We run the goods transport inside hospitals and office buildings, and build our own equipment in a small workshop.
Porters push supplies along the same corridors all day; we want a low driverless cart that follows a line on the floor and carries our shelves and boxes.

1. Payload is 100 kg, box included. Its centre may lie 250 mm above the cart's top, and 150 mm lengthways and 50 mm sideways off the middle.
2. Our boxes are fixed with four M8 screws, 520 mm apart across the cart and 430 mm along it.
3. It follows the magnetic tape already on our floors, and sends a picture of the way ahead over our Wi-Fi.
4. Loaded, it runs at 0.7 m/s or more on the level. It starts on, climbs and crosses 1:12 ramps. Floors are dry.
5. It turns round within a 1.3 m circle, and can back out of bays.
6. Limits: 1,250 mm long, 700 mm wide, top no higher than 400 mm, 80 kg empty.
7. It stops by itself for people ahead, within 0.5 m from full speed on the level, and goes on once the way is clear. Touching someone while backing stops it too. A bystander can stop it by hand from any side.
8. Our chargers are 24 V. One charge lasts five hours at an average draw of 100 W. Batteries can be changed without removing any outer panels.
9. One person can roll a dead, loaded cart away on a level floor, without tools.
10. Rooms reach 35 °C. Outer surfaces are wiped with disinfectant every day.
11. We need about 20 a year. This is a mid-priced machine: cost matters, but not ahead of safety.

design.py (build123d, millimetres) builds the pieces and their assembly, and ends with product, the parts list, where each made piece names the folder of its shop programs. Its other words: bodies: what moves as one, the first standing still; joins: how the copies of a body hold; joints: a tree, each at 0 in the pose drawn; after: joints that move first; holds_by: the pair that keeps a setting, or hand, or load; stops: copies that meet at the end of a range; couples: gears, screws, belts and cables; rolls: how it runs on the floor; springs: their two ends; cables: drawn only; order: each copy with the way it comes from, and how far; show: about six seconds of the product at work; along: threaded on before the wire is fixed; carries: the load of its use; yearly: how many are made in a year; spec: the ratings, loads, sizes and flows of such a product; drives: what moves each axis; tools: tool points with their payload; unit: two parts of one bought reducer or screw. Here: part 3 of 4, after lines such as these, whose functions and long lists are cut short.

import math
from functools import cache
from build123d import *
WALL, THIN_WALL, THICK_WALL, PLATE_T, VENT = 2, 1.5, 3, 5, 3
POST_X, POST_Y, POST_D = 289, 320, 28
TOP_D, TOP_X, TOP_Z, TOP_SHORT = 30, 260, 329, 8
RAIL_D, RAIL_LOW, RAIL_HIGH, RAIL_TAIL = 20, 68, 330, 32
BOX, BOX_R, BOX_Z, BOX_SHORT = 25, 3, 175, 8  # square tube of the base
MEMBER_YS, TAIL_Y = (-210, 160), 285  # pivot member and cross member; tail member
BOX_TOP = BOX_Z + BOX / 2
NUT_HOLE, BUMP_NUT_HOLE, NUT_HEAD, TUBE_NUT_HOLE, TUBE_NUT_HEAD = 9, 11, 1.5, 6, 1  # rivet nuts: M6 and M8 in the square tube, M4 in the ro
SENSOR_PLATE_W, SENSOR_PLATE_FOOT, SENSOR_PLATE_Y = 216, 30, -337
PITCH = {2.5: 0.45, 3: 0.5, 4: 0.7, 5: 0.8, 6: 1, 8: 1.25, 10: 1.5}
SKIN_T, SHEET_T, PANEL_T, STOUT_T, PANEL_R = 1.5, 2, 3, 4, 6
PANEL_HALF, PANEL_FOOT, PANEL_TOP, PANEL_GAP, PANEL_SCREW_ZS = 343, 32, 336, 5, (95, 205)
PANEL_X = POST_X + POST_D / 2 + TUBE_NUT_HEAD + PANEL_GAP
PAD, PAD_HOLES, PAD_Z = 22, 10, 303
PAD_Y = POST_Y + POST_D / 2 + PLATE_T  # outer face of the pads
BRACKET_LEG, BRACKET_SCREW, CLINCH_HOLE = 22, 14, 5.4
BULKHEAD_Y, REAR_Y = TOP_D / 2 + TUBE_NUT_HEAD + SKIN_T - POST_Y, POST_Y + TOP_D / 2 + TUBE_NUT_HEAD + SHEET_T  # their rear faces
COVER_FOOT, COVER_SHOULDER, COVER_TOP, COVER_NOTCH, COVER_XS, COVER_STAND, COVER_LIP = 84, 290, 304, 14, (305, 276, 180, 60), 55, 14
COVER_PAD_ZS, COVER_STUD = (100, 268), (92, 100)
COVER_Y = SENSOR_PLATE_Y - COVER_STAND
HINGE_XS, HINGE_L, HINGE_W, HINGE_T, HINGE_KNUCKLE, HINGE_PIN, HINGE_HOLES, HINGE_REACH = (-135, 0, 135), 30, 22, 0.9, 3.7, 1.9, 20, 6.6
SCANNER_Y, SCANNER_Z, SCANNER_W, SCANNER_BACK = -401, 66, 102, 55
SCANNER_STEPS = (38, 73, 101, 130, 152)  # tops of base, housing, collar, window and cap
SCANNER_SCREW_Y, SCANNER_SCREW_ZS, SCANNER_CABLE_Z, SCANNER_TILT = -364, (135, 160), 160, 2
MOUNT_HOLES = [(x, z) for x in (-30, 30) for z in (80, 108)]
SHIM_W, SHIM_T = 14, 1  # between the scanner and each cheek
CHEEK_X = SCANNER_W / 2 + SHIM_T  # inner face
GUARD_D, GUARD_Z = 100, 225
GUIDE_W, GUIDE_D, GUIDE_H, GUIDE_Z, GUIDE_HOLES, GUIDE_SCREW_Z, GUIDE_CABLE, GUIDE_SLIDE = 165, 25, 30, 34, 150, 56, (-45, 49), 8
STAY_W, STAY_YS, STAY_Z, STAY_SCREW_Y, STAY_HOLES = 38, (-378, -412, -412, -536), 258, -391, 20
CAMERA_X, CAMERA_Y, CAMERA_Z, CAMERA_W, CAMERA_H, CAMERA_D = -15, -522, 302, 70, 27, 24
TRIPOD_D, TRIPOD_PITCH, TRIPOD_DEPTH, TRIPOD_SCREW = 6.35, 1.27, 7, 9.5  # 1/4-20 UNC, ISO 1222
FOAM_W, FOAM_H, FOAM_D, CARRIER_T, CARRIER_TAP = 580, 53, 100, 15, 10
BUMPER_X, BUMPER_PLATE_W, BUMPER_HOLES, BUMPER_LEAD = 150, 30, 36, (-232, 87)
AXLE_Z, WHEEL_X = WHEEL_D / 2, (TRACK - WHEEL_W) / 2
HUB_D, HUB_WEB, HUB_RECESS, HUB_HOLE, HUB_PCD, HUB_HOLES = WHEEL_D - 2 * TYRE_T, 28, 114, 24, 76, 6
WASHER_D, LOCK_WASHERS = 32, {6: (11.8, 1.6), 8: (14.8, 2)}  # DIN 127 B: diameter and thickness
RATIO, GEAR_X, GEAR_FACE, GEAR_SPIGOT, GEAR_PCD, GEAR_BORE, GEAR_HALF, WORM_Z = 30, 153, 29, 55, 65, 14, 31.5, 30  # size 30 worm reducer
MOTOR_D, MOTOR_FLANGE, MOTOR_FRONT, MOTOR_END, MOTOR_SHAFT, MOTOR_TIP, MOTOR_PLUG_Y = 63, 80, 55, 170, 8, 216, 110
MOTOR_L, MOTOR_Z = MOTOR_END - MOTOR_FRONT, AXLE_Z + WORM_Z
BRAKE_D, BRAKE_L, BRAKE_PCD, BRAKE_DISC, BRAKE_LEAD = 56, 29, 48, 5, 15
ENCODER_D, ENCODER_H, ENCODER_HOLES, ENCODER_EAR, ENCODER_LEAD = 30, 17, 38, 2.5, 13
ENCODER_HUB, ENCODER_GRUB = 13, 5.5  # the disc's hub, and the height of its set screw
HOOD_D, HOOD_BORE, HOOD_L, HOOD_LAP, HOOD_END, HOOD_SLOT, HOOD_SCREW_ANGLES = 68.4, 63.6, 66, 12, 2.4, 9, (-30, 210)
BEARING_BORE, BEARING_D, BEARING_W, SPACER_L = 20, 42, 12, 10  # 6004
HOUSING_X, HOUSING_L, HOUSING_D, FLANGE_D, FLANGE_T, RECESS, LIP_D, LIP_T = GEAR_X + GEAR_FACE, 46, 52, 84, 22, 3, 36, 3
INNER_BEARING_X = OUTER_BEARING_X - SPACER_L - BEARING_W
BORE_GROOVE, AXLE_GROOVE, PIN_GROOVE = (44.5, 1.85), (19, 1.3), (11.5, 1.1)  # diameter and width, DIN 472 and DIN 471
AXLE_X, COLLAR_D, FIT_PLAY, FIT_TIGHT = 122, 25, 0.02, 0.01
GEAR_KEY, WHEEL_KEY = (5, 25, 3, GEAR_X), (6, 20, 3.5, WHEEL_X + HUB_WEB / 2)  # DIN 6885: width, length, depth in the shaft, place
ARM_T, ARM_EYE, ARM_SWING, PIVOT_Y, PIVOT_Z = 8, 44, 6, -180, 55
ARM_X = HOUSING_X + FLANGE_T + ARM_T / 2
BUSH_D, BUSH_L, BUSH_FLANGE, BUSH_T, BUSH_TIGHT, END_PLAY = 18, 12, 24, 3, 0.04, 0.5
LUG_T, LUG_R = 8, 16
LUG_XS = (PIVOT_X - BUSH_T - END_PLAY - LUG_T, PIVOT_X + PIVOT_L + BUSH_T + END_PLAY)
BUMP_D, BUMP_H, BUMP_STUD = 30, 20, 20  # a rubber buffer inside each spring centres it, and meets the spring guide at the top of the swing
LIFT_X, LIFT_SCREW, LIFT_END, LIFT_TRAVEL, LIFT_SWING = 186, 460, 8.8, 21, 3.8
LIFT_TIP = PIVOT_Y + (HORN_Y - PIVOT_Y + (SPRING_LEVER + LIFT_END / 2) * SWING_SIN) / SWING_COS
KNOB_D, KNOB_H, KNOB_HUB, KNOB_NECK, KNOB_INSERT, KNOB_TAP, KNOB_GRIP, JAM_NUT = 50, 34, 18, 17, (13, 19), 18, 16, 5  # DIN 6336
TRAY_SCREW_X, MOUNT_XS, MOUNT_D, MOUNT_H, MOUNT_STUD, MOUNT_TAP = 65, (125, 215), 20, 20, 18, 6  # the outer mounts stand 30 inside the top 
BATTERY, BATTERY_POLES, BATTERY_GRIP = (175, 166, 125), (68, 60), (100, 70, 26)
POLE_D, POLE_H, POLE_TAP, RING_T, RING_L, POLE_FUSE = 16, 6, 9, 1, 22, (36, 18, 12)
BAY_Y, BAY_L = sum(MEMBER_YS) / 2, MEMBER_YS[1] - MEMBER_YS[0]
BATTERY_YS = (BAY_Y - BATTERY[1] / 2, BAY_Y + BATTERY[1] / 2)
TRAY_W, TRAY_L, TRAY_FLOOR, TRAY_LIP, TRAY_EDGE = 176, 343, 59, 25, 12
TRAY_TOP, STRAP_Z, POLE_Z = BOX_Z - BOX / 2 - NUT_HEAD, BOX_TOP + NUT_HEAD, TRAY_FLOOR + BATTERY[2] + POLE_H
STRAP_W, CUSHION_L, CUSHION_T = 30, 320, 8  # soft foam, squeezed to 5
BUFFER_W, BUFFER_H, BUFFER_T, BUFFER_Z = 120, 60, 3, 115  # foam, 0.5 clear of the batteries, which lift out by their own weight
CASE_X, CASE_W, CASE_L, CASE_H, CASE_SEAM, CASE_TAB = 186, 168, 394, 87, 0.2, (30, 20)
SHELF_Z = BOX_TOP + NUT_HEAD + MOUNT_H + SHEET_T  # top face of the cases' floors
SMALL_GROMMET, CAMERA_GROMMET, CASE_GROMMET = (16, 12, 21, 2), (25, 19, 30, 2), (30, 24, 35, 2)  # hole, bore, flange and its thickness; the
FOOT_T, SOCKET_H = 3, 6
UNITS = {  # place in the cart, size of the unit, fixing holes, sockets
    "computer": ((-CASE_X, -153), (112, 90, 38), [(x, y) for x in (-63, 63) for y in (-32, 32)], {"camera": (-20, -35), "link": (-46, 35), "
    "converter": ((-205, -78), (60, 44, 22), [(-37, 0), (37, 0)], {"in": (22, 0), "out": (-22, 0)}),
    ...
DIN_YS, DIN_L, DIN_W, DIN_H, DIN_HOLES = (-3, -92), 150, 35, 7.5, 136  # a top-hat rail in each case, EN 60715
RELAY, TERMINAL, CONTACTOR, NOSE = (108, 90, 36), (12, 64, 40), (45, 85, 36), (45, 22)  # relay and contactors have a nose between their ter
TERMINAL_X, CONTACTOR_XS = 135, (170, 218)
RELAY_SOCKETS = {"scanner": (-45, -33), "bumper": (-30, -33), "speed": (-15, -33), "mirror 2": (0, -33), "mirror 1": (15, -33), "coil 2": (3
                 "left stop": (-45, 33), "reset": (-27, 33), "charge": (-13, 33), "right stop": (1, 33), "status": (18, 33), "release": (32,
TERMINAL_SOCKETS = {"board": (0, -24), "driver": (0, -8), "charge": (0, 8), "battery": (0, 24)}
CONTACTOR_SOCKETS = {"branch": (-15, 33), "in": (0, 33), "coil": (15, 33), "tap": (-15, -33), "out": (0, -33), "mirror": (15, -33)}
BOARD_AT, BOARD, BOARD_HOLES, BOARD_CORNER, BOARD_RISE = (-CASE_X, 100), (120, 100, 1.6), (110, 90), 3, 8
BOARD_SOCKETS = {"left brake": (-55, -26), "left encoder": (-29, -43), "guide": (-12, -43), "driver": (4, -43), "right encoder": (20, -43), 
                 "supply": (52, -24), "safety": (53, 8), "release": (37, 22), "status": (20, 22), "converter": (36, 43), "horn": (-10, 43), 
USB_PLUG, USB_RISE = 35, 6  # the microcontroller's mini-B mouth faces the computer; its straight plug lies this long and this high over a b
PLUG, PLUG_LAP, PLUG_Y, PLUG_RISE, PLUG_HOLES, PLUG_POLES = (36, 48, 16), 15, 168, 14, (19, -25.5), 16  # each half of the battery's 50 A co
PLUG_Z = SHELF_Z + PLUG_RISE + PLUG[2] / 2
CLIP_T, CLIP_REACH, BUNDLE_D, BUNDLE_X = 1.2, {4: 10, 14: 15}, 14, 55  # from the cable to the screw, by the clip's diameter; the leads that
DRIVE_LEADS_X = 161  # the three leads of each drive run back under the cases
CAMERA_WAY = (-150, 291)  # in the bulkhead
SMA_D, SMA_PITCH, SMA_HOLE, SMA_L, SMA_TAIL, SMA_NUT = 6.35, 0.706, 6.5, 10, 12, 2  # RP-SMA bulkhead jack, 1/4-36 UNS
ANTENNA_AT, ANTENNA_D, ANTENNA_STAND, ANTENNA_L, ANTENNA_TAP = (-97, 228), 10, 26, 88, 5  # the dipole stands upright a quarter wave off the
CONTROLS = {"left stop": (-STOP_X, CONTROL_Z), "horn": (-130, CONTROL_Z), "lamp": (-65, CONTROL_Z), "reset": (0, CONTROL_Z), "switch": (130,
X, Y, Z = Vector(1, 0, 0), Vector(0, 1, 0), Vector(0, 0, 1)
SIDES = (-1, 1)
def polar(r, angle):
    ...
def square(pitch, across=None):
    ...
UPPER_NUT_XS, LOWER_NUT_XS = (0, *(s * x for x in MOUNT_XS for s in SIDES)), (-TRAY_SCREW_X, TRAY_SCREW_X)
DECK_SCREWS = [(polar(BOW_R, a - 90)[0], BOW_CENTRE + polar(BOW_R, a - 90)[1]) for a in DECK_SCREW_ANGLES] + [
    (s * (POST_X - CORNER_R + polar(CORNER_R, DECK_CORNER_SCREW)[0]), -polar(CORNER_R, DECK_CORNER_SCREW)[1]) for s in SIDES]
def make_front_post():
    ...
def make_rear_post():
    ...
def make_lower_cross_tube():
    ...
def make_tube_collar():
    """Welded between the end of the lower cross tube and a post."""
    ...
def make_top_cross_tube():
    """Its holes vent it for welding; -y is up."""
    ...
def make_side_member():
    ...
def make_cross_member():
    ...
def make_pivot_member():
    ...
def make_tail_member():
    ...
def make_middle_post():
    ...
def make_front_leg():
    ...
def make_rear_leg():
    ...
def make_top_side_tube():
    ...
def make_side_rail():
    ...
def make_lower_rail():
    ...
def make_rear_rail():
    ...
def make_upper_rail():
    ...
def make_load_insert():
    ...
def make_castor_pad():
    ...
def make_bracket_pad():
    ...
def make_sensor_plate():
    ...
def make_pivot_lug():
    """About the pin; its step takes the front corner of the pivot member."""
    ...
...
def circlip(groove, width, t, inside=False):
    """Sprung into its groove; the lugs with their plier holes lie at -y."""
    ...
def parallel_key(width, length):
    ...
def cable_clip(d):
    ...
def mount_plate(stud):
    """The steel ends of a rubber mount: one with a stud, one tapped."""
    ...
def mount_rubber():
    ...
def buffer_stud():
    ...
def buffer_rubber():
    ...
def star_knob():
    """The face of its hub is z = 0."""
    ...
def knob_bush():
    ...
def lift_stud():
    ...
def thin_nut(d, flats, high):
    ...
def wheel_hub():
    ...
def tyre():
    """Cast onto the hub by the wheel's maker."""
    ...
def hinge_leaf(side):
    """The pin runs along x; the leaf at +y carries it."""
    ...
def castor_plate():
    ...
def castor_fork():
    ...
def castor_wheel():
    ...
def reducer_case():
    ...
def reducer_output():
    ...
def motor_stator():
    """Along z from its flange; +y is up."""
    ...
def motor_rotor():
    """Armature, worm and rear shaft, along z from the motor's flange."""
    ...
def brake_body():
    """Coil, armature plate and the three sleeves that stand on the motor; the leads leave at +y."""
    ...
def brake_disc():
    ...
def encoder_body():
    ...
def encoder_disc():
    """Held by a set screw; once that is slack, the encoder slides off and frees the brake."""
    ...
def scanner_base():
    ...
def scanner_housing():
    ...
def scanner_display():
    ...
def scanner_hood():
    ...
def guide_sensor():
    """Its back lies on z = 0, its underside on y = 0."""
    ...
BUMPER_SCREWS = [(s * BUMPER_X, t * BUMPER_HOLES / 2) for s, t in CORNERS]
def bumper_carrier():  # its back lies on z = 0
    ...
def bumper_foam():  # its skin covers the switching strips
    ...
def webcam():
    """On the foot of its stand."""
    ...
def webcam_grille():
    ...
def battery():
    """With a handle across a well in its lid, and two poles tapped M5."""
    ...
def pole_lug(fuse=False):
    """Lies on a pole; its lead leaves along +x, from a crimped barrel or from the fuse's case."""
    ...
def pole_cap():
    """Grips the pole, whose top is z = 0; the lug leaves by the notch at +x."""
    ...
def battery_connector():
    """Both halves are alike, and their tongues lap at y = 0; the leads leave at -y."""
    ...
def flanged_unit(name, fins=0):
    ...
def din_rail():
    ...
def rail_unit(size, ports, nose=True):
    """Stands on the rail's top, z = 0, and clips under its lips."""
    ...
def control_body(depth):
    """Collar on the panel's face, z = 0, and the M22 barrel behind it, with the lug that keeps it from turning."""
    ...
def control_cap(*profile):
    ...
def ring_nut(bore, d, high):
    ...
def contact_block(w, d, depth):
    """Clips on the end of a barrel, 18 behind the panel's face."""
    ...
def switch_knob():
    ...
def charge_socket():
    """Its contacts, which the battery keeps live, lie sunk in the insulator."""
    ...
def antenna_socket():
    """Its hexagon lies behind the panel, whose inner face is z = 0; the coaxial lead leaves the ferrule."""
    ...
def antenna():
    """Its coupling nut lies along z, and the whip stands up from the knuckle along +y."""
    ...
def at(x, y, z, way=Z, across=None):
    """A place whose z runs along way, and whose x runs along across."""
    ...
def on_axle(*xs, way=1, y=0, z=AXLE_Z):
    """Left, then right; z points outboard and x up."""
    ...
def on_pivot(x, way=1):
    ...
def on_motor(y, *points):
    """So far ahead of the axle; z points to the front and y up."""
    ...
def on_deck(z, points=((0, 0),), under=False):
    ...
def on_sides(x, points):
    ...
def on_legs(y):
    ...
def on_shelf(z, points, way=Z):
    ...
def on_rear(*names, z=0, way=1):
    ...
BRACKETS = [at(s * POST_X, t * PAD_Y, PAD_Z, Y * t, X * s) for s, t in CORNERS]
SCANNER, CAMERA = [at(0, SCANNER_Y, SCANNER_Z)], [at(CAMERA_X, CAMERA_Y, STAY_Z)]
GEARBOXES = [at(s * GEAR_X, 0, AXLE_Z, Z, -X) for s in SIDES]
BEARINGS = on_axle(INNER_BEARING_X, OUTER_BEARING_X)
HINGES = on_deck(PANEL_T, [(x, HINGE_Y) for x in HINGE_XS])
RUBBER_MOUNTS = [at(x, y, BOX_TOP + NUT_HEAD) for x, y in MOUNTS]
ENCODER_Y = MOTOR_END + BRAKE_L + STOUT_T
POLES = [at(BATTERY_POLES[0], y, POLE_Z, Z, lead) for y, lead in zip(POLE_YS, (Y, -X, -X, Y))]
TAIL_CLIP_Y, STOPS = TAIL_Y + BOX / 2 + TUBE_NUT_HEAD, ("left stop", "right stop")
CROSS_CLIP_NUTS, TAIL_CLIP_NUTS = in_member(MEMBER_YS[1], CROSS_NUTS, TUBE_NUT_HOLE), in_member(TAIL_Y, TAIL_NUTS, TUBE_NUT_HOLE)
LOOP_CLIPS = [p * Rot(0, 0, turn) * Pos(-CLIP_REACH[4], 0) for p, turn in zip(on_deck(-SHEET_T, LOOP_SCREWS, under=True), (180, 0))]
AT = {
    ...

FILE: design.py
    "Pivot pin": on_pivot(LUG_XS[1] + LUG_T, -1),
    "Pin circlip": on_pivot(LUG_XS[0] - END_PLAY, -1),
    "Bearing housing": on_axle(HOUSING_X),
    "Bearing outer ring": BEARINGS, "Bearing inner ring": BEARINGS,
    "Inner spacer": on_axle(INNER_BEARING_X + BEARING_W),
    "Outer spacer": on_axle(INNER_BEARING_X + BEARING_W),
    "Bore circlip": on_axle(INNER_BEARING_X, way=-1),
    "Axle circlip": on_axle(INNER_BEARING_X, way=-1),
    "Axle": on_axle(AXLE_X),
    "Reducer key": [at(s * GEAR_KEY[3], 0, AXLE_Z + GEAR_BORE / 2 - GEAR_KEY[2]) for s in SIDES],
    "Wheel key": [at(s * WHEEL_KEY[3], 0, AXLE_Z + BEARING_BORE / 2 - WHEEL_KEY[2]) for s in SIDES],
    "Wheel hub": on_axle(WHEEL_X), "Tyre": on_axle(WHEEL_X),
    "Wheel washer": on_axle(WHEEL_X + HUB_WEB),
    "Wheel lock washer": on_axle(WHEEL_X + HUB_WEB + PLATE_T),
    "Wheel screw": on_axle(WHEEL_X + HUB_WEB + PLATE_T + LOCK_WASHERS[8][1]),
    "Reducer case": GEARBOXES, "Reducer output": GEARBOXES,
    "Reducer screw": [p * Pos(x, y) for p in on_axle(ARM_X + ARM_T / 2) for x, y in GEAR_SCREWS],
    "Motor stator": on_motor(MOTOR_FRONT), "Motor rotor": on_motor(MOTOR_FRONT),
    "Brake key": [at(s * GEAR_X, -MOTOR_END - 5, MOTOR_Z - MOTOR_SHAFT / 2 + 1.2, -Z, Y) for s in SIDES],
    "Brake body": on_motor(MOTOR_END), "Brake disc": on_motor(MOTOR_END),
    "Encoder plate": on_motor(MOTOR_END + BRAKE_L),
    "Brake screw": on_motor(ENCODER_Y, *BRAKE_SCREWS),
    "Encoder body": on_motor(ENCODER_Y), "Encoder disc": on_motor(ENCODER_Y),
    "Encoder set screw": [at(s * GEAR_X, -ENCODER_Y - ENCODER_GRUB, MOTOR_Z + MOTOR_SHAFT / 2 + 3) for s in SIDES],
    "Encoder screw": on_motor(ENCODER_Y + ENCODER_EAR, *ENCODER_SCREWS),
    "Motor cover": on_motor(MOTOR_END),
    "Motor cover screw": [p * at(*(way * HOOD_D / 2), way, Z) for p in on_motor(MOTOR_END - HOOD_LAP / 2) for way in HOOD_SCREW_WAYS],
    "Battery tray": [at(0, BAY_Y, TRAY_FLOOR)],
    "Battery pad": [at(0, BAY_Y + t * (TRAY_L / 2 - SHEET_T), BUFFER_Z, -Y * t) for t in SIDES],
    "Tray screw": [at(x, y, TRAY_TOP - SHEET_T, -Z) for y in MEMBER_YS for x in LOWER_NUT_XS],
    "Battery": [at(0, y, TRAY_FLOOR) for y in BATTERY_YS],
    "Ring terminal": POLES[:3], "Pole fuse": POLES[3:], "Pole cap": POLES,
    "Pole screw": [p * Pos(0, 0, RING_T) for p in POLES],
    "Battery cushion": [at(0, BAY_Y, STRAP_Z - CUSHION_T)],
    "Battery strap": [at(0, BAY_Y, STRAP_Z)],
    "Strap screw": [at(0, y, STRAP_Z + PLATE_T) for y in MEMBER_YS],
    "Mount stud": RUBBER_MOUNTS, "Mount rubber": RUBBER_MOUNTS, "Mount top": RUBBER_MOUNTS,
    "Logic case": on_shelf(0, [(-CASE_X, BAY_Y)]),
    "Power case": on_shelf(0, [(CASE_X, BAY_Y)]),
    "Case lid": on_shelf(CASE_H, [(s * CASE_X, BAY_Y) for s in SIDES]),
    "Lid screw": on_shelf(CASE_H + SHEET_T, LID_SCREWS),
    "Mount washer": on_shelf(0, MOUNTS),
    "Mount screw": on_shelf(0.5, MOUNTS),
    "Clinch nut": on_shelf(-SHEET_T, UNIT_SCREWS + DIN_SCREWS, -Z) + on_shelf(CASE_H - SHEET_T, LID_SCREWS, -Z),
    "Board standoff": on_shelf(-SHEET_T, BOARD_SCREWS),
    "Socket standoff": on_shelf(-SHEET_T, PLUG_SCREWS),
    "Case grommet": [Location(way) for way in WAYS.values()],
    "Motor driver": on_shelf(0, UNITS["driver"][:1]),
    "Computer": on_shelf(0, UNITS["computer"][:1]),
    "Converter": on_shelf(0, UNITS["converter"][:1]),
    "Fuse block": on_shelf(0, UNITS["fuse"][:1]),
    "Precharge resistor": on_shelf(0, UNITS["resistor"][:1]),
    "Unit screw": on_shelf(FOOT_T, UNIT_SCREWS),
    "Mounting rail": on_shelf(0, [(s * CASE_X, y) for s, y in zip(SIDES, DIN_YS)]),
    "Rail screw": on_shelf(1, DIN_SCREWS),
    "Safety relay": on_shelf(DIN_H, [(-CASE_X, DIN_YS[0])]),
    "Minus terminal": on_shelf(DIN_H, [(TERMINAL_X, DIN_YS[1])]),
    "Contactor": [at(x, DIN_YS[1], SHELF_Z + DIN_H, Z, across) for x, across in zip(CONTACTOR_XS, (X, -X))],
    "Control board": on_shelf(BOARD_RISE, [BOARD_AT]),
    "Board screw": on_shelf(BOARD_RISE + BOARD[2], BOARD_SCREWS),
    "Battery socket": [at(CASE_X, PLUG_Y, PLUG_Z)],
    "Battery plug": [at(CASE_X, PLUG_Y, PLUG_Z, -Z)],
    "Socket screw": on_shelf(PLUG_RISE + PLUG[2], PLUG_SCREWS),
    "Small clip": [*LOOP_CLIPS, at(BUMPER_LEAD[0], TAIL_CLIP_Y, BOX_Z, Y)],
    "Large clip": [at(s * DRIVE_LEADS_X, MEMBER_YS[1], BOX_TOP + TUBE_NUT_HEAD, Z, -X * s) for s in SIDES] + [at(s * BUNDLE_X, TAIL_CLIP_Y, BOX_Z + CLIP_REACH[BUNDLE_D], Y, -Z) for s in SIDES],
    "Clip screw": [p * Pos(0, 0, TUBE_NUT_HEAD + 2 * CLIP_T) for p in CROSS_CLIP_NUTS + TAIL_CLIP_NUTS],
    "Bulkhead": [at(0, BULKHEAD_Y, 0, -Y)],
    "Bulkhead screw": on_legs(BULKHEAD_Y),
    "Bulkhead grommet": [at(0, BULKHEAD_Y, SCANNER_CABLE_Z, Y)],
    "Camera grommet": [at(CAMERA_WAY[0], BULKHEAD_Y, CAMERA_WAY[1], Y)],
    "Guide sensor": [at(0, SENSOR_PLATE_Y, GUIDE_Z, -Y)],
    "Guide screw": [at(s * GUIDE_HOLES / 2, SENSOR_PLATE_Y - GUIDE_D, GUIDE_SCREW_Z, -Y) for s in SIDES],
    "Guide washer": [at(s * GUIDE_HOLES / 2, SENSOR_PLATE_Y + PLATE_T, GUIDE_SCREW_Z, Y) for s in SIDES],
    "Guide nut": [at(s * GUIDE_HOLES / 2, SENSOR_PLATE_Y + PLATE_T + 0.8, GUIDE_SCREW_Z, Y) for s in SIDES],
    "Scanner bracket": [Location()],
    "Scanner bracket screw": [at(x, SENSOR_PLATE_Y - STOUT_T, z, -Y) for x, z in MOUNT_HOLES],
    "Scanner base": SCANNER, "Scanner housing": SCANNER, "Scanner hood": SCANNER,
    "Scanner display": [SCANNER[0] * at(0, 4 - SCANNER_W / 2, sum(SCANNER_STEPS[:2]) / 2, -Y)],
    "Scanner shim": [at(s * (CHEEK_X - SHIM_T / 2) - SHIM_T / 2, SCANNER_SCREW_Y, SCANNER_SCREW_ZS[1], X) for s in SIDES],
    "Scanner screw": [at(s * (CHEEK_X + STOUT_T), SCANNER_SCREW_Y, z, X * s) for s in SIDES for z in SCANNER_SCREW_ZS],
    "Camera bracket": [Location()],
    "Camera bracket screw": [at(x, y, GUARD_Z + STOUT_T) for x, y in STAY_SCREWS],
    "Webcam": CAMERA, "Webcam grille": CAMERA,
    "Webcam screw": [at(CAMERA_X, CAMERA_Y, STAY_Z - STOUT_T, -Z)],
    "Cover standoff": [at(COVER_STUD[0], SENSOR_PLATE_Y, COVER_STUD[1], -Y)],
    "Front cover": [Location()],
    "Cover screw": [at(x, -PAD_Y - SHEET_T, z, -Y) for x, z in COVER_SCREWS],
    "Deck": on_deck(0),
    "Deck screw": on_deck(PANEL_T, DECK_SCREWS),
    "Hatch": on_deck(0),
    "Hatch stop": [p * Rot(0, 0, turn) for p, turn in zip(on_deck(-SHEET_T, LEDGES), (180, 0, -90))],
    "Hatch stop screw": on_deck(-SHEET_T, STOP_SCREWS, under=True),
    "Loop washer": on_deck(-SHEET_T - 2 * CLIP_T, LOOP_SCREWS, under=True),
    "Loop screw": on_deck(-SHEET_T - 2 * CLIP_T - 0.5, LOOP_SCREWS, under=True),
    "Hinge fixed leaf": HINGES, "Hinge moving leaf": HINGES,
    "Hinge screw": on_deck(PANEL_T + HINGE_T, hinge_screws(1)),
    "Hatch screw": on_deck(PANEL_T + HINGE_T, hinge_screws(-1)),
    "Hinge nut": on_deck(0, hinge_screws(-1), under=True),
    "Panel bracket": BRACKETS,
    "Panel bracket screw": [b * Pos(x, y, SHEET_T) for b in BRACKETS for x, y in square(PAD_HOLES)],
    "Bracket nut": [b * at(PANEL_X - POST_X - SHEET_T, 0, SHEET_T - BRACKET_SCREW, -X) for b in BRACKETS],
    "Panel spacer": on_sides(PANEL_X - PANEL_GAP, LOW_SCREWS + MIDDLE_SCREWS),
    "Spacer screw": on_sides(PANEL_X + PANEL_T, LOW_SCREWS),
    "Middle screw": on_sides(PANEL_X + PANEL_T, MIDDLE_SCREWS),
    "Side panel": [at(s * (PANEL_X + PANEL_T / 2) - PANEL_T / 2, 0, 0, X) for s in SIDES],
    "Rear panel": [at(0, REAR_Y, 0, -Y)],
    "Rear panel screw": on_legs(REAR_Y),
    "Panel screw": on_sides(PANEL_X + PANEL_T, HIGH_SCREWS) + [at(COVER_STUD[0], COVER_Y - SHEET_T, COVER_STUD[1], -Y)],
    "Stop button body": on_rear(*STOPS), "Stop button head": on_rear(*STOPS), "Stop button contacts": on_rear(*STOPS),
    "Reset button body": on_rear("reset"), "Reset button cap": on_rear("reset"), "Reset button contacts": on_rear("reset"),
    "Main switch body": on_rear("switch"), "Main switch knob": on_rear("switch"), "Main switch contacts": on_rear("switch"),
    "Lamp body": on_rear("lamp"), "Lamp lens": on_rear("lamp"),
    "Horn": on_rear("horn"),
    "Control nut": on_rear(*STOPS, "reset", "switch", "lamp", "horn", z=-SHEET_T, way=-1),
    "Charging socket": on_rear("charge", z=-SHEET_T),
    "Charging socket nut": on_rear("charge"),
    **{name: [at(ANTENNA_AT[0], REAR_Y + y, ANTENNA_AT[1], Y, -X)] for name, y in (("Antenna socket", -SHEET_T), ("Antenna nut", 0), ("Antenna", SMA_L - SHEET_T - ANTENNA_TAP))},
}
STOP_DEPTH, RESET_DEPTH, SWITCH_DEPTH, LAMP_DEPTH = 47, 52, 70, 42


def placed(name, piece):
    return [place * piece for place in AT[name]]


if __name__ == "__main__":
    assembly = Compound(children=[
        *placed("Front post", make_front_post()),  # Front post
        *placed("Rear post", make_rear_post()),  # Rear post
        *placed("Lower cross tube", make_lower_cross_tube()),  # Lower cross tube
        *placed("Tube collar", make_tube_collar()),  # Tube collar
        *placed("Side member", make_side_member()),  # Side member
        *placed("Cross member", make_cross_member()),  # Cross member
        *placed("Pivot member", make_pivot_member()),  # Pivot member
        *placed("Tail member", make_tail_member()),  # Tail member
        *placed("Middle post", make_middle_post()),  # Middle post
        *placed("Front leg", make_front_leg()),  # Front leg
        *placed("Rear leg", make_rear_leg()),  # Rear leg
        *placed("Top side tube", make_top_side_tube()),  # Top side tube
        *placed("Top cross tube", make_top_cross_tube()),  # Top cross tube
        *placed("Load insert", make_load_insert()),  # Load insert
        *placed("Side rail", make_side_rail()),  # Side rail
        *placed("Upper rail", make_upper_rail()),  # Upper rail
        *placed("Lower rail", make_lower_rail()),  # Lower rail

        *placed("Rear rail", make_rear_rail()),  # Rear rail
        *placed("Castor pad", make_castor_pad()),  # Castor pad
        *placed("Bracket pad", make_bracket_pad()),  # Bracket pad
        *placed("Sensor plate", make_sensor_plate()),  # Sensor plate
        *placed("Pivot lug", make_pivot_lug()),  # Pivot lug
        *placed("Bumper plate", make_bumper_plate()),  # Bumper plate
        *placed("Front skid", make_front_skid()),  # Front skid
        *placed("Rear skid", make_rear_skid()),  # Rear skid
        *placed("Rail plug", tube_plug(RAIL_D, 3, 11)),  # Rail plug
        *placed("Leg plug", tube_plug(TOP_D, 4, 13)),  # Leg plug
        *placed("Tube nut", rivet_nut(4)),  # Tube nut
        *placed("Rivet nut", rivet_nut(6)),  # Rivet nut
        *placed("Buffer nut", rivet_nut(8)),  # Buffer nut
        *placed("Spring seat", make_spring_seat()),  # Spring seat
        *placed("Buffer stud", buffer_stud()),  # Buffer stud
        *placed("Buffer rubber", buffer_rubber()),  # Buffer rubber
        *placed("Drive spring", make_drive_spring()),  # Drive spring
        *placed("Lift rivet nut", rivet_nut(10)),  # Lift rivet nut
        *placed("Lift stud", lift_stud()),  # Lift stud
        *placed("Lift nut", nut(10, locking=True)),  # Lift nut
        *placed("Knob nut", thin_nut(10, NUTS[10][0], JAM_NUT)),  # Knob nut
        *placed("Lift knob", star_knob()),  # Lift knob
        *placed("Knob bush", knob_bush()),  # Knob bush
        *placed("Bumper carrier", bumper_carrier()),  # Bumper carrier
        *placed("Bumper foam", bumper_foam()),  # Bumper foam
        *placed("Bumper screw", button_screw(5, 12)),  # Bumper screw
        *placed("Castor plate", castor_plate()),  # Castor plate
        *placed("Castor fork", castor_fork()),  # Castor fork
        *placed("Castor wheel", castor_wheel()),  # Castor wheel
        *placed("Castor washer", lock_washer(6)),  # Castor washer
        *placed("Castor screw", cap_screw(6, 10)),  # Castor screw
        *placed("Drive arm", make_drive_arm()),  # Drive arm
        *placed("Pivot tube", make_pivot_tube()),  # Pivot tube
        *placed("Spring pad", make_spring_pad()),  # Spring pad
        *placed("Spring guide", make_spring_guide()),  # Spring guide
        *placed("Pivot bush", pivot_bush()),  # Pivot bush
        *placed("Pivot pin", make_pivot_pin()),  # Pivot pin
        *placed("Pin circlip", circlip(PIN_GROOVE[0], 1.8, 1)),  # Pin circlip
        *placed("Bearing housing", make_bearing_housing()),  # Bearing housing
        *placed("Bearing outer ring", sleeve(27.5, BEARING_D, BEARING_W, 0.3)),  # Bearing outer ring
        *placed("Bearing inner ring", sleeve(BEARING_BORE, 27, BEARING_W, 0.3)),  # Bearing inner ring
        *placed("Inner spacer", make_inner_spacer()),  # Inner spacer
        *placed("Outer spacer", make_outer_spacer()),  # Outer spacer
        *placed("Bore circlip", circlip(BORE_GROOVE[0], 4.1, 1.75, inside=True)),  # Bore circlip
        *placed("Axle circlip", circlip(AXLE_GROOVE[0], 2.6, 1.2)),  # Axle circlip
        *placed("Axle", make_axle()),  # Axle
        *placed("Reducer key", parallel_key(*GEAR_KEY[:2])),  # Reducer key
        *placed("Wheel key", parallel_key(*WHEEL_KEY[:2])),  # Wheel key
        *placed("Wheel hub", wheel_hub()),  # Wheel hub
        *placed("Tyre", tyre()),  # Tyre
        *placed("Wheel washer", make_wheel_washer()),  # Wheel washer
        *placed("Wheel lock washer", lock_washer(8)),  # Wheel lock washer
        *placed("Wheel screw", cap_screw(8, 16)),  # Wheel screw
        *placed("Reducer case", reducer_case()),  # Reducer case
        *placed("Reducer output", reducer_output()),  # Reducer output
        *placed("Reducer screw", cap_screw(6, 40)),  # Reducer screw
        *placed("Motor stator", motor_stator()),  # Motor stator
        *placed("Motor rotor", motor_rotor()),  # Motor rotor
        *placed("Brake key", parallel_key(2, 8)),  # Brake key
        *placed("Brake body", brake_body()),  # Brake body
        *placed("Brake disc", brake_disc()),  # Brake disc
        *placed("Encoder plate", make_encoder_plate()),  # Encoder plate
        *placed("Brake screw", cap_screw(3, 40)),  # Brake screw
        *placed("Encoder body", encoder_body()),  # Encoder body
        *placed("Encoder disc", encoder_disc()),  # Encoder disc
        *placed("Encoder set screw", set_screw(3, 3)),  # Encoder set screw
        *placed("Encoder screw", cap_screw(3, 6)),  # Encoder screw
        *placed("Motor cover", make_motor_cover()),  # Motor cover
        *placed("Motor cover screw", button_screw(3, 6)),  # Motor cover screw
        *placed("Battery tray", make_battery_tray()),  # Battery tray
        *placed("Battery pad", make_battery_pad()),  # Battery pad
        *placed("Tray screw", cap_screw(6, 20)),  # Tray screw
        *placed("Battery", battery()),  # Battery
        *placed("Ring terminal", pole_lug()),  # Ring terminal
        *placed("Pole fuse", pole_lug(fuse=True)),  # Pole fuse
        *placed("Pole screw", button_screw(5, 8)),  # Pole screw
        *placed("Pole cap", pole_cap()),  # Pole cap
        *placed("Battery cushion", make_battery_cushion()),  # Battery cushion
        *placed("Battery strap", make_battery_strap()),  # Battery strap
        *placed("Strap screw", cap_screw(6, 20)),  # Strap screw
        *placed("Mount stud", mount_plate(stud=True)),  # Mount stud
        *placed("Mount rubber", mount_rubber()),  # Mount rubber
        *placed("Mount top", mount_plate(stud=False)),  # Mount top
        *placed("Logic case", make_logic_case()),  # Logic case
        *placed("Power case", make_power_case()),  # Power case
        *placed("Case lid", make_case_lid()),  # Case lid
        *placed("Lid screw", button_screw(4, 8)),  # Lid screw
        *placed("Mount washer", disc(12, 6.4, 0.5)),  # Mount washer
        *placed("Mount screw", button_screw(6, 8)),  # Mount screw
        *placed("Clinch nut", clinch_nut()),  # Clinch nut
        *placed("Board standoff", disc(4.2, 3, BOARD_RISE + SHEET_T)),  # Board standoff
        *placed("Socket standoff", disc(4.2, 3, PLUG_RISE + SHEET_T)),  # Socket standoff
        *placed("Case grommet", grommet(CASE_GROMMET, SHEET_T)),  # Case grommet
        *placed("Motor driver", flanged_unit("driver", fins=9)),  # Motor driver
        *placed("Computer", flanged_unit("computer", fins=15)),  # Computer
        *placed("Converter", flanged_unit("converter", fins=4)),  # Converter
        *placed("Fuse block", flanged_unit("fuse")),  # Fuse block
        *placed("Precharge resistor", flanged_unit("resistor")),  # Precharge resistor
        *placed("Unit screw", button_screw(4, 8)),  # Unit screw
        *placed("Mounting rail", din_rail()),  # Mounting rail
        *placed("Rail screw", button_screw(4, 6)),  # Rail screw
        *placed("Safety relay", rail_unit(RELAY, RELAY_SOCKETS)),  # Safety relay
        *placed("Minus terminal", rail_unit(TERMINAL, TERMINAL_SOCKETS, nose=False)),  # Minus terminal
        *placed("Contactor", rail_unit(CONTACTOR, CONTACTOR_SOCKETS)),  # Contactor
        *placed("Control board", make_control_board()),  # Control board
        *placed("Board screw", button_screw(3, 6)),  # Board screw
        *placed("Battery socket", battery_connector()),  # Battery socket
        *placed("Battery plug", battery_connector()),  # Battery plug
        *placed("Socket screw", button_screw(3, 25)),  # Socket screw
        *placed("Small clip", cable_clip(4)),  # Small clip
        *placed("Large clip", cable_clip(BUNDLE_D)),  # Large clip
        *placed("Clip screw", button_screw(4, 12)),  # Clip screw
        *placed("Bulkhead", make_bulkhead()),  # Bulkhead
        *placed("Bulkhead screw", button_screw(4, 12)),  # Bulkhead screw
        *placed("Bulkhead grommet", grommet(SMALL_GROMMET, SKIN_T)),  # Bulkhead grommet
        *placed("Camera grommet", grommet(CAMERA_GROMMET, SKIN_T)),  # Camera grommet
        *placed("Guide sensor", guide_sensor()),  # Guide sensor
        *placed("Guide screw", button_screw(4, 40)),  # Guide screw
        *placed("Guide washer", disc(9, 4.3, 0.8)),  # Guide washer
        *placed("Guide nut", nut(4, locking=True)),  # Guide nut
        *placed("Scanner bracket", make_scanner_bracket()),  # Scanner bracket
        *placed("Scanner bracket screw", button_screw(5, 10)),  # Scanner bracket screw
        *placed("Scanner base", scanner_base()),  # Scanner base
        *placed("Scanner housing", scanner_housing()),  # Scanner housing
        *placed("Scanner hood", scanner_hood()),  # Scanner hood
        *placed("Scanner display", scanner_display()),  # Scanner display
        *placed("Scanner shim", make_scanner_shim()),  # Scanner shim
        *placed("Scanner screw", button_screw(5, 12)),  # Scanner screw
        *placed("Camera bracket", make_camera_bracket()),  # Camera bracket
        *placed("Camera bracket screw", button_screw(4, 8)),  # Camera bracket screw
        *placed("Webcam", webcam()),  # Webcam
        *placed("Webcam grille", webcam_grille()),  # Webcam grille
        *placed("Webcam screw", button_screw(TRIPOD_D, TRIPOD_SCREW)),  # Webcam screw
        *placed("Cover standoff", standoff(COVER_STAND, 8, 8)),  # Cover standoff
        *placed("Front cover", make_front_cover()),  # Front cover
        *placed("Cover screw", button_screw(3, 6)),  # Cover screw
        *placed("Deck", make_deck()),  # Deck
        *placed("Deck screw", button_screw(4, 16)),  # Deck screw
        *placed("Hatch", make_hatch()),  # Hatch
        *placed("Hatch stop", make_hatch_stop()),  # Hatch stop
        *placed("Hatch stop screw", button_screw(3, 5)),  # Hatch stop screw
        *placed("Loop washer", disc(7, 3.2, 0.5)),  # Loop washer
        *placed("Loop screw", button_screw(3, 8)),  # Loop screw
        *placed("Hinge fixed leaf", hinge_leaf(1)),  # Hinge fixed leaf
        *placed("Hinge moving leaf", hinge_leaf(-1)),  # Hinge moving leaf
        *placed("Hinge screw", button_screw(2.5, 4)),  # Hinge screw
        *placed("Hatch screw", button_screw(2.5, 6)),  # Hatch screw
        *placed("Hinge nut", nut(2.5)),  # Hinge nut
        *placed("Panel bracket", make_panel_bracket()),  # Panel bracket
        *placed("Panel bracket screw", button_screw(3, 6)),  # Panel bracket screw
        *placed("Bracket nut", clinch_nut()),  # Bracket nut
        *placed("Panel spacer", sleeve(4.3, 8, PANEL_GAP, 0.2)),  # Panel spacer
        *placed("Spacer screw", button_screw(4, 20)),  # Spacer screw
        *placed("Middle screw", button_screw(4, 20)),  # Middle screw
        *placed("Side panel", make_side_panel()),  # Side panel
        *placed("Rear panel", make_rear_panel()),  # Rear panel
        *placed("Rear panel screw", button_screw(4, 16)),  # Rear panel screw
        *placed("Panel screw", button_screw(4, 8)),  # Panel screw
        *placed("Stop button body", control_body(18)),  # Stop button body
        *placed("Stop button head", control_cap((18, 11), (18, 20), (40, 20), (40, 30), (34, 37), (22, 39))),  # Stop button head
        *placed("Stop button contacts", contact_block(30, 38, STOP_DEPTH)),  # Stop button contacts
        *placed("Reset button body", control_body(18)),  # Reset button body
        *placed("Reset button cap", control_cap((22, 11), (22, 13))),  # Reset button cap
        *placed("Reset button contacts", contact_block(30, 40, RESET_DEPTH)),  # Reset button contacts
        *placed("Main switch body", control_body(18)),  # Main switch body
        *placed("Main switch knob", switch_knob()),  # Main switch knob
        *placed("Main switch contacts", contact_block(44, 44, SWITCH_DEPTH)),  # Main switch contacts
        *placed("Lamp body", control_body(LAMP_DEPTH)),  # Lamp body
        *placed("Lamp lens", control_cap((26, 11), (26, 17), (20, 20))),  # Lamp lens
        *placed("Horn", control_body(LAMP_DEPTH)),  # Horn
        *placed("Control nut", ring_nut(22, 30, 5)),  # Control nut
        *placed("Charging socket", charge_socket()),  # Charging socket
        *placed("Charging socket nut", ring_nut(20, 26, 3)),  # Charging socket nut
        *placed("Antenna socket", antenna_socket()),  # Antenna socket
        *placed("Antenna nut", thin_nut(SMA_D, 8, SMA_NUT)),  # Antenna nut
        *placed("Antenna", antenna()),  # Antenna
    ])


# ---------------------------------------------------------------- the product
def copies(name, *numbers):
    return [f"{name}-{n}" for n in numbers or range(1, len(AT[name]) + 1)]


def share(k, *names):
    """The copies on the left (k = 0) or the right (k = 1)."""
    return [c for name in names for c, place in zip(copies(name), AT[name]) if place.position.X * SIDES[k] > 0]


def put(names, way=1, travel=50):
    """Steps for these copies: each comes from the side that way names, or along its own z (1 or -1)."""
    steps = {}
    for copy in copies(names) if isinstance(names, str) else names:
        name, _, n = copy.rpartition("-")
        side = way if isinstance(way, Vector) else Plane(AT[name][int(n) - 1]).z_dir * way
        steps.setdefault(tuple(round(v, 6) for v in side), []).append(copy)
    return [{"put": group, "from": list(side), "travel": travel} for side, group in steps.items()]


def aside(name, steps, way, travel):
    """Built on the bench, then fitted as one."""
    return [{"group": name, "steps": steps}, {"put": [f"@{name}"], "from": list(way), "travel": travel}]


def joined(how, first, second):
    """Pairs off two lists of copies; each of the shorter serves several of the longer."""
    first, second = (copies(n) if isinstance(n, str) else n for n in (first, second))
    count = max(len(first), len(second))
    return [[first[k * len(first) // count], second[k * len(second) // count], how] for k in range(count)]


def made(folder, material, finish, **more):
    return {"folder": folder, "material": material, "finish": finish, **more}


def bought(name, material, finish, grams, *threads, **more):
    return {"bought": name, "material": material, "finish": finish, "grams": grams, **({"threads": list(threads)} if threads else {}), **more}


def thread(d, start, end, male=False, pitch=None):
    return {"male": male, "d": d, "pitch": pitch or PITCH[d], "from": list(start), "to": list(end)}


def units(*names):
    """The parts of each bought unit go in together."""
    return [step for parts in zip(*map(copies, names)) for step in put(parts)]


def lower_tube(n):
    """A lower cross tube with its two collars."""
    return aside(f"lower tube {n}", put([f"Lower cross tube-{n}"]) + put([f"Tube collar-{2 * n - 1}"], -X) + put([f"Tube collar-{2 * n}"], X), X, 50)


def drive_order(k):
    s, side, one = SIDES[k], SIDE_NAMES[k], lambda *names: share(k, *names)
    out, (inner, outer) = X * s, zip(one("Bearing outer ring"), one("Bearing inner ring"))
    arm = put(one("Drive arm")) + put(one("Pivot tube"), out, 80) + put(one("Spring pad")) + put(one("Pivot bush"))
    axle = put(one("Axle")) + put(one("Reducer key", "Wheel key"))
    motor = (put(one("Reducer case", "Reducer output", "Motor stator", "Motor rotor"), Z) + put(one("Brake key")) + put(one("Brake disc", "Brake body")) + put(one("Encoder plate")) + put(one("Brake screw"))
             + put(one("Encoder body", "Encoder disc")) + put(one("Encoder screw")) + put(one("Encoder set screw")) + put(one("Motor cover"), 1, 80) + put(one("Motor cover screw")))
    drive = (put(one("Bearing housing")) + put(outer, -1) + put(one("Outer spacer"), -1) + put(one("Inner spacer"), -1) + put(inner, -1) + put(one("Bore circlip"))
             + aside(f"{side} axle", axle, out, 120) + put(one("Axle circlip"), 1, 80) + aside(f"{side} arm", arm, out, 70) + aside(f"{side} gearmotor", motor, -out, 80) + put(one("Reducer screw"))
             + put(one("Wheel hub", "Tyre")) + put(one("Wheel washer")) + put(one("Wheel lock washer")) + put(one("Wheel screw"))
             + put(one("Spring guide")) + put(one("Drive spring"), -1, 70))
    return [{"group": f"{side} drive", "steps": drive}, {"put": [f"@{side} drive"], "path": [[0, BUMP_H + 5, 0], [0, 0, -220]]}, *put(one("Pivot pin"), -1, 90), *put(one("Pin circlip"), 1, 5)]


def lift_order(k):
    """The arm is held up against its spring while the screw, with its knob and its rear nut, is run in; the front nut then goes on over the tip."""
    front, rear = share(k, "Lift nut")
    screw = put(share(k, "Lift stud")) + put([rear], 1, 80) + put(share(k, "Knob nut")) + put(share(k, "Lift knob", "Knob bush"))
    return [*aside(f"{SIDE_NAMES[k]} lift screw", screw, Y, LIFT_SCREW + 10), {"put": [front], "path": [[0, LIFT_TIP - 1 - AT["Lift nut"][k].position.Y, 0], [0, 0, 200]]}]


def through_top(names, lift, inboard):
    """From its place up, inboard and back, and out between the top cross tubes."""
    return [{"put": names, "path": [[0, 0, lift], *[[inboard, 0, 0]] * bool(inboard), [0, 95, 0], [0, 0, 200]]}]


def case_order(k, name, on_rail, on_floor):
    """A case is fitted out and wired on the bench."""
    *floor_nuts, front, rear = share(k, "Clinch nut")
    rail = put(share(k, "Mounting rail")) + [step for unit in on_rail for step in put([unit], X, 160)]
    steps = (put(name) + put(floor_nuts) + [{"put": [nut], "path": [[0, 0, -10], [0, -40 * t, 0], [0, 0, 60]]} for nut, t in zip((front, rear), SIDES)] + put(share(k, "Board standoff", "Socket standoff"), -1)
             + put(share(k, "Case grommet"), 1, 20) + aside(f"{SIDE_NAMES[k]} rail", rail, Z, 100) + put(share(k, "Rail screw")) + put(on_floor, Z, 100) + put(share(k, "Unit screw", "Board screw"), 1, 100))
    return [{"group": name.lower(), "steps": steps}, *through_top([f"@{name.lower()}"], 6, -SIDES[k] * CASE_X), *put(share(k, "Mount washer")), *put(share(k, "Mount screw"))]


def cable(d, finish, *corners, leaves="frame", hanging=0):
    """From corner to corner, with round bends, which are long at the hanging corners; its first point lies on the body that it leaves."""
    corners = [Vector(c) for c in corners]
    runs = [b - a for a, b in zip(corners, corners[1:])]
    wants = [0, *(min(a.length, b.length) / 2 if n < hanging else 4.5 * d * math.tan(math.radians(a.get_angle(b)) / 2) for n, (a, b) in enumerate(zip(runs, runs[1:]))), 0]
    room = [min(1, (run.length - 0.5) / max(a + b, 1)) for run, a, b in zip(runs, wants, wants[1:])]
    cuts = [0, *(want * min(a, b) for want, a, b in zip(wants[1:], room, room[1:])), 0]
    through = []
    for a, b, run, first, last in zip(corners, corners[1:], runs, cuts, cuts[1:]):
        way = run.normalized()
        ends = [a + way * first, b - way * last]
        if run.length - first - last < 2:
            ends = [a if not first else b if not last else (ends[0] + ends[1]) / 2]
        through += [["frame" if through or n else leaves, list(p), list(way)] for n, p in enumerate(ends)]
    return {"d": d, "finish": finish, "through": through}


def down(port, z):
    """The last two corners of a cable that comes down into a socket from the height z."""
    return (port[0], port[1], z), port


def up(port, z):
    return down(port, z)[::-1]


def arch(d, finish, start, end, z, *by):
    return cable(d, finish, *up(start, z), *[(x, y, z) for x, y in by], *down(end, z))


def core(port, side, pitch=2.5, row=X):
    """One pin of a two-pole plug."""
    return tuple(Vector(port) + row * side * pitch / 2)


def ports(name, points, z, n=0):
    return {label: tuple((AT[name][n] * Pos(x, y, z)).position) for label, (x, y) in points.items()}


def way(name, slot, outside=25, shift=0):
    """The corners outside and inside a case's grommet; slot 0 is its middle."""
    x, y = polar(7.5 if slot else 0, 60 * slot)
    return [WAYS[name].from_local_coords((x, y + shift, z)) for z in (outside, -22)]


def enter(name, slot, port, z, outside=25, shift=0):
    """The last four corners of a cable that passes a grommet and comes down into a socket."""
    return *way(name, slot, outside, shift), *down(port, z)


def link(finish, slot, start, rise, end, fall):
    """A 3 mm lead from the power case to the logic case, under the middle top cross tube."""
    x, y, z = way("power link", slot)[1]
    return cable(3, finish, *up(start, rise), (x, y, z), (-x, y, z), *down(end, fall))


def bundle(dy, dz):
    """From right to left through both clips on the tail member."""
    return [(s * (BUNDLE_X + 25), TAIL_CLIP_Y + CLIP_T + BUNDLE_D / 2 + dy, BOX_Z + CLIP_REACH[BUNDLE_D] + dz) for s in (1, -1)]


def rearward(s, dx, dz, *ys):
    """Corners in line with a drive's clip on the cross member; dx is outboard."""
    return [(s * (DRIVE_LEADS_X + dx), y, BOX_TOP + TUBE_NUT_HEAD + CLIP_T + BUNDLE_D / 2 + dz) for y in ys]


def at_pole(n, *reaches):
    """Corners in line with a pole's lug."""
    return [(POLES[n] * Pos(reach, 0, 2.8)).position for reach in reaches]


def at_plug(name, side, run):
    """The first two corners of a lead that leaves a half of the battery's connector; plus lies on the right."""
    return [(AT[name][0] * Pos(side * PLUG_POLES / 2, PLUG_LAP / 2 - PLUG[1] + y, 0)).position for y in (6, -run)]


def at_motor(s, y, rise, z):
    return up((s * GEAR_X, -y, MOTOR_Z + rise), z)


def motor_lead(s):
    """Up from the motor's socket, and back under the case to the clip."""
    return *at_motor(s, *MOTOR_LEAD, UNDER_Z), *rearward(s, -3, -1, 0)


def brake_lead(s):
    return *at_motor(s, *BRAKE_LEADS, UNDER_Z), *rearward(s, 2.5, 3.5, -140)


def encoder_lead(s):
    """It turns back under the pivot member."""
    return *at_motor(s, *ENCODER_LEADS, 152), (s * (GEAR_X + 12), -178, 152), *rearward(s, 3.5, -2, -120)


def behind(name, depth, dx=0, dz=0, run=40):
    """The first two corners of a wire that leaves a control on the rear panel."""
    x, z = CONTROLS[name]
    return (x + dx, REAR_Y - depth, z + dz), (x + dx, REAR_Y - depth - run, z + dz)


SIDE_NAMES = ("left", "right")
CASTOR_NAMES = ("front left", "front right", "rear left", "rear right")
COMPUTER, CONVERTER, DRIVER, FUSE, RESISTOR = (ports(name, points, size[2] + SOCKET_H) for name, (_, size, _, points) in zip(("Computer", "Converter", "Motor driver", "Fuse block", "Precharge resistor"), UNITS.values()))
SAFETY, MINUS = ports("Safety relay", RELAY_SOCKETS, RELAY[2] + SOCKET_H), ports("Minus terminal", TERMINAL_SOCKETS, TERMINAL[2] + SOCKET_H)
K1, K2 = (ports("Contactor", CONTACTOR_SOCKETS, CONTACTOR[2] + SOCKET_H, n) for n in (0, 1))
CONTROL = ports("Control board", BOARD_SOCKETS, BOARD[2])
USB = Vector(CONTROL["link"]) + Z * USB_RISE
INLET = Vector(CONTROL["supply"]) + Z * 8  # in the board's two-pole supply header
MOTOR_LEAD, BRAKE_LEADS, ENCODER_LEADS = (MOTOR_PLUG_Y, MOTOR_D / 2 + 8), (MOTOR_END + BRAKE_LEAD, BRAKE_D / 2), (ENCODER_Y + ENCODER_LEAD, ENCODER_D / 2)
GAP_Y, UNDER_Z = -266, 198  # the gap behind the bulkhead, and the one between members and cases
MINUS_X, MINUS_Z = BATTERY_POLES[0] + POLE_D, POLE_Z + 3  # the minus lead lies along the batteries' edge, past the other poles
LEFT_LOOP, RIGHT_LOOP = ([(clip * Pos(0, y * s, 2 + CLIP_T)).position for y in (-30, 30)] for clip, s in zip(LOOP_CLIPS, (1, -1)))
RED, BLACK, GREY, BLUE = "red plastic", "black rubber", "grey plastic", "blue plastic"
STAINLESS, BRUSHED, WHITE, DARK = "stainless steel 304", "stainless steel", "white paint", "black plastic"
SHEET, BAR, STEEL = "aluminium 5052-H32", "aluminium 6061-T6", "mild steel S235"
GEARMOTOR = "DC motor 24 V 150 W 3000 rpm with worm gearbox size 30, 30:1, hollow output 14, rear shaft 8"
CASTOR = "swivel castor, top plate 70 x 70, 75 x 24 polyurethane, 110 high, 80 kg"
LASER, BRAKE, ENCODER = "safety laser scanner 24 V 6 W, 270 degrees, 3 m, two safety outputs and a warning output", "spring-applied brake 1 N m, 24 V 9 W, bore 8", "optical kit encoder 5 V, two channels, 100 lines, set-screw hub, bore 8"
MOUNT, HINGE, USB_CAMERA = "rubber buffer mount 20 x 20 M6, stud 18 mm and tapped hole", "butt hinge 30 x 22 x 0.9, steel", "USB webcam 5 V 1 W with stand"
STOP, RESET, SWITCH, LAMP = "emergency stop button 22 mm, twist release, 2 NC", "push button 22 mm, momentary, 1 NO", "rotary main switch 22 mm, 32 A 48 V DC", "signal lamp 22 mm, LED, 24 V 0.5 W"
BUFFER, KNOB, WHEEL = "rubber stop buffer 30 x 20 with stud M8 x 20", "star knob 50, M10 threaded bush, DIN 6336", "drive wheel 150 x 40, cast polyurethane on aluminium, bore 20 H7 with keyway, 300 kg"
CONNECTOR = "keyed two-pole battery connector 50 A, plug and socket"
SAFETY_BUMPER = f"foam safety bumper {FOAM_W} x {FOAM_H} x {FOAM_D} on an aluminium carrier, PL d, two channels, 60 mm overtravel, with lead"
BARREL = thread(22, (0, 0, 0), (0, 0, -13), True, 1.5)
SIDE_SCREW = [(s * SCANNER_W / 2, s * (SCANNER_W / 2 - 8)) for s in SIDES]
SCANNER_THREADS = [[thread(5, (a, SCANNER_SCREW_Y - SCANNER_Y, z - SCANNER_Z), (b, SCANNER_SCREW_Y - SCANNER_Y, z - SCANNER_Z)) for a, b in SIDE_SCREW] for z in SCANNER_SCREW_ZS]

product = {
    "name": "Line-following delivery cart",
    "yearly": 20,
    "pieces": {
        **{name: made(name.lower().replace(" ", "_"), STAINLESS, BRUSHED) for name in (
            "Front post", "Rear post", "Lower cross tube", "Tube collar", "Side member", "Cross member", "Pivot member", "Tail member", "Middle post", "Front leg", "Rear leg", "Top side tube", "Top cross tube", "Load insert",
            "Side rail", "Upper rail", "Lower rail", "Rear rail", "Castor pad", "Bracket pad", "Sensor plate", "Pivot lug", "Bumper plate", "Front skid", "Rear skid", "Spring seat", "Camera bracket", "Scanner shim", "Wheel washer", "Battery strap")},
        **{name: made(name.lower().replace(" ", "_"), SHEET, WHITE) for name in ("Side panel", "Bulkhead", "Rear panel", "Front cover", "Deck")},
        **{name: made(name.lower().replace(" ", "_"), SHEET, "aluminium") for name in ("Hatch stop", "Encoder plate", "Logic case", "Power case", "Case lid")},
        "Bearing housing": made("bearing_housing", BAR, "anodised aluminium"),
        **{name: made(name.lower().replace(" ", "_"), STEEL, "black paint") for name in ("Drive arm", "Pivot tube", "Spring pad", "Panel bracket", "Scanner bracket")},
        **{name: made(name.lower().replace(" ", "_"), "steel C45", "blackened steel") for name in ("Axle", "Pivot pin", "Inner spacer", "Outer spacer")},
        **{name: made(name.lower().replace(" ", "_"), "foam", "black rubber") for name in ("Battery cushion", "Battery pad")},
        "Battery tray": made("battery_tray", "galvanised steel DX51D", "zinc steel"),
        "Drive spring": made("drive_spring", "spring steel", "blackened steel"),
        "Spring guide": made("spring_guide", "acetal (POM)", DARK),
        "Hatch": made("hatch", "PC", "#b4b7bd plastic"),
        "Motor cover": made("motor_cover", "ASA", DARK),
        "Control board": made("control_board", "FR4", "green"),
        # Screws and plain nuts that clamp metal are set with medium threadlocker, which is not listed as a join
        # It crazes plastics: at hatch, encoders, motor covers and battery socket the screws have a dry polyamide patch (DIN 267-28) and are tightened lightly. The pole screws go in dry
        **{name: {"bought": size} for name, size in (
            ("Castor screw", "ISO4762 M6x10"), ("Reducer screw", "ISO4762 M6x40"), ("Wheel screw", "ISO4762 M8x16"), ("Brake screw", "ISO4762 M3x40"), ("Encoder screw", "ISO4762 M3x6"),
            ("Motor cover screw", "ISO7380 M3x6"), ("Encoder set screw", "ISO4026 M3x3"), ("Lift nut", "ISO7040 M10"), ("Pole screw", "ISO7380 M5x8"), ("Tray screw", "ISO4762 M6x20"),
            ("Strap screw", "ISO4762 M6x20"), ("Mount washer", "DIN137 M6"), ("Mount screw", "ISO7380 M6x8"), ("Clinch nut", "CLINCH M4"), ("Board standoff", "STANDOFF M3x10"), ("Unit screw", "ISO7380 M4x8"),
            ("Rail screw", "ISO7380 M4x6"), ("Board screw", "ISO7380 M3x6"), ("Socket standoff", "STANDOFF M3x16"), ("Socket screw", "ISO7380 M3x25"), ("Lid screw", "ISO7380 M4x8"), ("Clip screw", "ISO7380 M4x12"), ("Guide washer", "ISO7089 M4"),
            ("Guide nut", "ISO10511 M4"), ("Scanner bracket screw", "ISO7380 M5x10"), ("Camera bracket screw", "ISO7380 M4x8"), ("Hatch stop screw", "ISO7380 M3x5"),
            ("Hinge nut", "ISO4032 M2.5"), ("Bulkhead screw", "ISO7380 M4x12"), ("Loop washer", "ISO7089 M3"), ("Loop screw", "ISO7380 M3x8"), ("Bracket nut", "CLINCH M4"),
            ("Lift stud", f"ROD M10x{LIFT_SCREW}"), ("Knob nut", "ISO4035 M10"), ("Bumper screw", "ISO7380 M5x12"),
            ("Bearing outer ring", "BEARING 6004"), ("Bearing inner ring", "BEARING 6004"))},
        **{name: {"bought": size, "finish": WHITE} for name, size in (
            ("Panel screw", "ISO7380 M4x8"), ("Spacer screw", "ISO7380 M4x20"), ("Rear panel screw", "ISO7380 M4x16"), ("Deck screw", "ISO7380 M4x16"), ("Cover screw", "ISO7380 M3x6"))},
        **{name: {"bought": size, "finish": "zinc steel"} for name, size in (("Guide screw", "ISO7380 M4x40"), ("Hinge screw", "ISO7380 M2.5x4"), ("Hatch screw", "ISO7380 M2.5x6"), ("Panel bracket screw", "ISO7380 M3x6"))},
        **{name: {"bought": size, "finish": "blackened steel"} for name, size in (("Scanner screw", "ISO7380 M5x12"), ("Middle screw", "ISO7380 M4x20"))},
        "Webcam screw": bought("button head screw 1/4-20 UNC x 3/8", STEEL, "blackened steel", 3.5, thread(TRIPOD_D, (0, 0, 0), (0, 0, -TRIPOD_SCREW), True, TRIPOD_PITCH)),
        "Castor washer": bought("spring lock washer M6, DIN 127 B", "zinc steel", "zinc steel", 0.85),
        "Wheel lock washer": bought("spring lock washer M8, DIN 127 B", "zinc steel", "zinc steel", 1.6),
        "Rail plug": bought("ribbed end plug for tube 20 x 2", "polyethylene", DARK, 1.5, flexible=True),
        "Leg plug": bought("ribbed end plug for tube 30 x 2", "polyethylene", DARK, 3.9, flexible=True),
        **{name: bought(f"blind rivet nut M{d}, flat head, sheet {grip}", STAINLESS, BRUSHED, grams, thread(d, (0, 0, -RIVET_NUTS[d][4]), (0, 0, -RIVET_NUTS[d][5])))
           for name, d, grip, grams in (("Tube nut", 4, "0.5-3", 1.4), ("Rivet nut", 6, "0.5-3", 4.3), ("Buffer nut", 8, "0.5-3", 6.7), ("Lift rivet nut", 10, "1-3.5", 10.7))},
        "Buffer stud": bought(BUFFER, "zinc steel", "zinc steel", 18.4, thread(8, (0, 0, 0), (0, 0, -BUMP_STUD), True)), "Buffer rubber": bought(BUFFER, "rubber", "black rubber", 15),
        "Lift knob": bought(KNOB, "PA6-GF30", DARK, 34), "Knob bush": bought(KNOB, "zinc steel", "zinc steel", 7.6, thread(10, (0, 0, 0), (0, 0, KNOB_TAP))),
        "Bumper carrier": bought(SAFETY_BUMPER, "aluminium 6063-T6", "aluminium", 420, *[thread(5, (x, y, 0), (x, y, CARRIER_TAP)) for x, y in BUMPER_SCREWS]),
        "Bumper foam": bought(SAFETY_BUMPER, "foam", "black rubber", 330),
        "Wheel hub": bought(WHEEL, "aluminium A356", "aluminium", 880), "Tyre": bought(WHEEL, "TPU", "#55565a rubber", 210),
        "Castor plate": bought(CASTOR, "zinc steel", "zinc steel", 150), "Castor fork": bought(CASTOR, "zinc steel", "zinc steel", 200), "Castor wheel": bought(CASTOR, "TPU", "#6f6d6b rubber", 87),
        "Pivot bush": bought("flanged sintered bush 12 x 18 x 12, flange 24 x 3", "sintered bronze", "bronze", 15),
        "Pin circlip": bought("shaft circlip DIN 471 12 x 1", "spring steel", "blackened steel", 0.5, flexible=True),
        "Axle circlip": bought("shaft circlip DIN 471 20 x 1.2", "spring steel", "blackened steel", 1.3, flexible=True),
        "Bore circlip": bought("bore circlip DIN 472 42 x 1.75", "spring steel", "blackened steel", 5.4, flexible=True),
        "Reducer key": bought("parallel key DIN6885 A 5 x 5 x 25", "steel C45", "bright steel", 4.7),
        "Wheel key": bought("parallel key DIN6885 A 6 x 6 x 20", "steel C45", "bright steel", 5.3),
        "Brake key": bought("parallel key DIN6885 A 2 x 2 x 8", "steel C45", "bright steel", 0.2),
        "Reducer case": bought(GEARMOTOR, "aluminium A380", "black paint", 850, *[thread(6, (s * GEAR_FACE, y, z), (s * (GEAR_FACE - 11), y, z)) for s in SIDES for y, z in GEAR_SCREWS]),
        "Reducer output": bought(GEARMOTOR, "phosphor bronze", "bronze", 330),
        "Motor stator": bought(GEARMOTOR, STEEL, "black paint", 1050, *[thread(3, (x, y, MOTOR_L), (x, y, MOTOR_L - 10)) for x, y in BRAKE_SCREWS],
                               *[thread(3, *(out * r + Z * (MOTOR_L - HOOD_LAP / 2) for r in (MOTOR_D / 2, MOTOR_D / 2 - 5))) for out in HOOD_SCREW_WAYS]),
        "Motor rotor": bought(GEARMOTOR, "steel C45", "bright steel", 620),
        "Brake body": bought(BRAKE, STEEL, "zinc steel", 305), "Brake disc": bought(BRAKE, STEEL, "black", 25),

        "Encoder body": bought(ENCODER, "PC", DARK, 12), "Encoder disc": bought(ENCODER, BAR, "aluminium", 3, thread(3, (0, ENCODER_HUB / 2, ENCODER_GRUB), (0, MOTOR_SHAFT / 2, ENCODER_GRUB))),
        "Battery": bought("sealed lead-acid battery 12 V 26 Ah with handle, M5 poles", "ABS", DARK, 8200,
                          *[thread(5, *((BATTERY_POLES[0], s * BATTERY_POLES[1], BATTERY[2] + POLE_H - z) for z in (0, POLE_TAP))) for s in SIDES]),
        "Ring terminal": bought("crimp ring terminal M5, yellow, 4-6 mm2", "copper", "yellow plastic", 1.6),
        "Pole fuse": bought("battery pole fuse 40 A 32 V DC in an insulated holder, M5 lug", "PA6", RED, 18),
        "Pole cap": bought("insulating cap for a 16 mm battery pole", "PVC", DARK, 1.8, flexible=True),
        "Battery socket": bought(CONNECTOR, "PC", RED, 28), "Battery plug": bought(CONNECTOR, "PC", RED, 28),
        "Mount stud": bought(MOUNT, "zinc steel", "zinc steel", 8.6, thread(6, (0, 0, 0), (0, 0, -MOUNT_STUD), True)),
        "Mount rubber": bought(MOUNT, "rubber", "black rubber", 5.6),
        "Mount top": bought(MOUNT, "zinc steel", "zinc steel", 5.8, thread(6, (0, 0, MOUNT_H), (0, 0, MOUNT_H - MOUNT_TAP))),
        **{name: bought(f"rubber grommet {hole} x {bore}, {t} mm panel", "rubber", "black rubber", grams, flexible=True)
           for name, (hole, bore, *_), t, grams in (("Case grommet", CASE_GROMMET, SHEET_T, 3.1), ("Bulkhead grommet", SMALL_GROMMET, SKIN_T, 1.4), ("Camera grommet", CAMERA_GROMMET, SKIN_T, 2.5))},
        "Motor driver": bought("dual DC motor driver 24 V, 2 x 20 A, 2 x 40 A peak", BAR, "black anodised aluminium", 320),
        "Computer": bought("fanless embedded computer 12 V 15 W with USB and wireless, RP-SMA antenna port", BAR, "dark grey paint", 550),
        "Converter": bought("DC/DC converter 24 V to 12 V, 3 A", BAR, "aluminium", 90),
        "Fuse block": bought("three-way blade fuse block 32 V DC with fuses of 30, 10 and 5 A", "PA6", DARK, 70),
        "Mounting rail": bought("top-hat rail EN 60715 35 x 7.5, 150 long", "zinc steel", "zinc steel", 50),
        "Precharge resistor": bought("wirewound resistor 22 ohm in an aluminium case, short-time rating 50 W", BAR, "aluminium", 60),
        "Safety relay": bought("configurable safety relay 24 V 4 W, PL e, 16 inputs, speed and direction monitor for 2 encoders, 2 safe and 2 signal outputs, 2 force-guided contacts, rail clip", "PA6", "yellow plastic", 340),
        "Minus terminal": bought("four-way terminal block 6 mm2 41 A, rail clip", "PA6", BLUE, 30),
        "Contactor": bought("contactor 32 A DC, coil 24 V 3 W, mirror contact, rail clip", "PA6", GREY, 220),
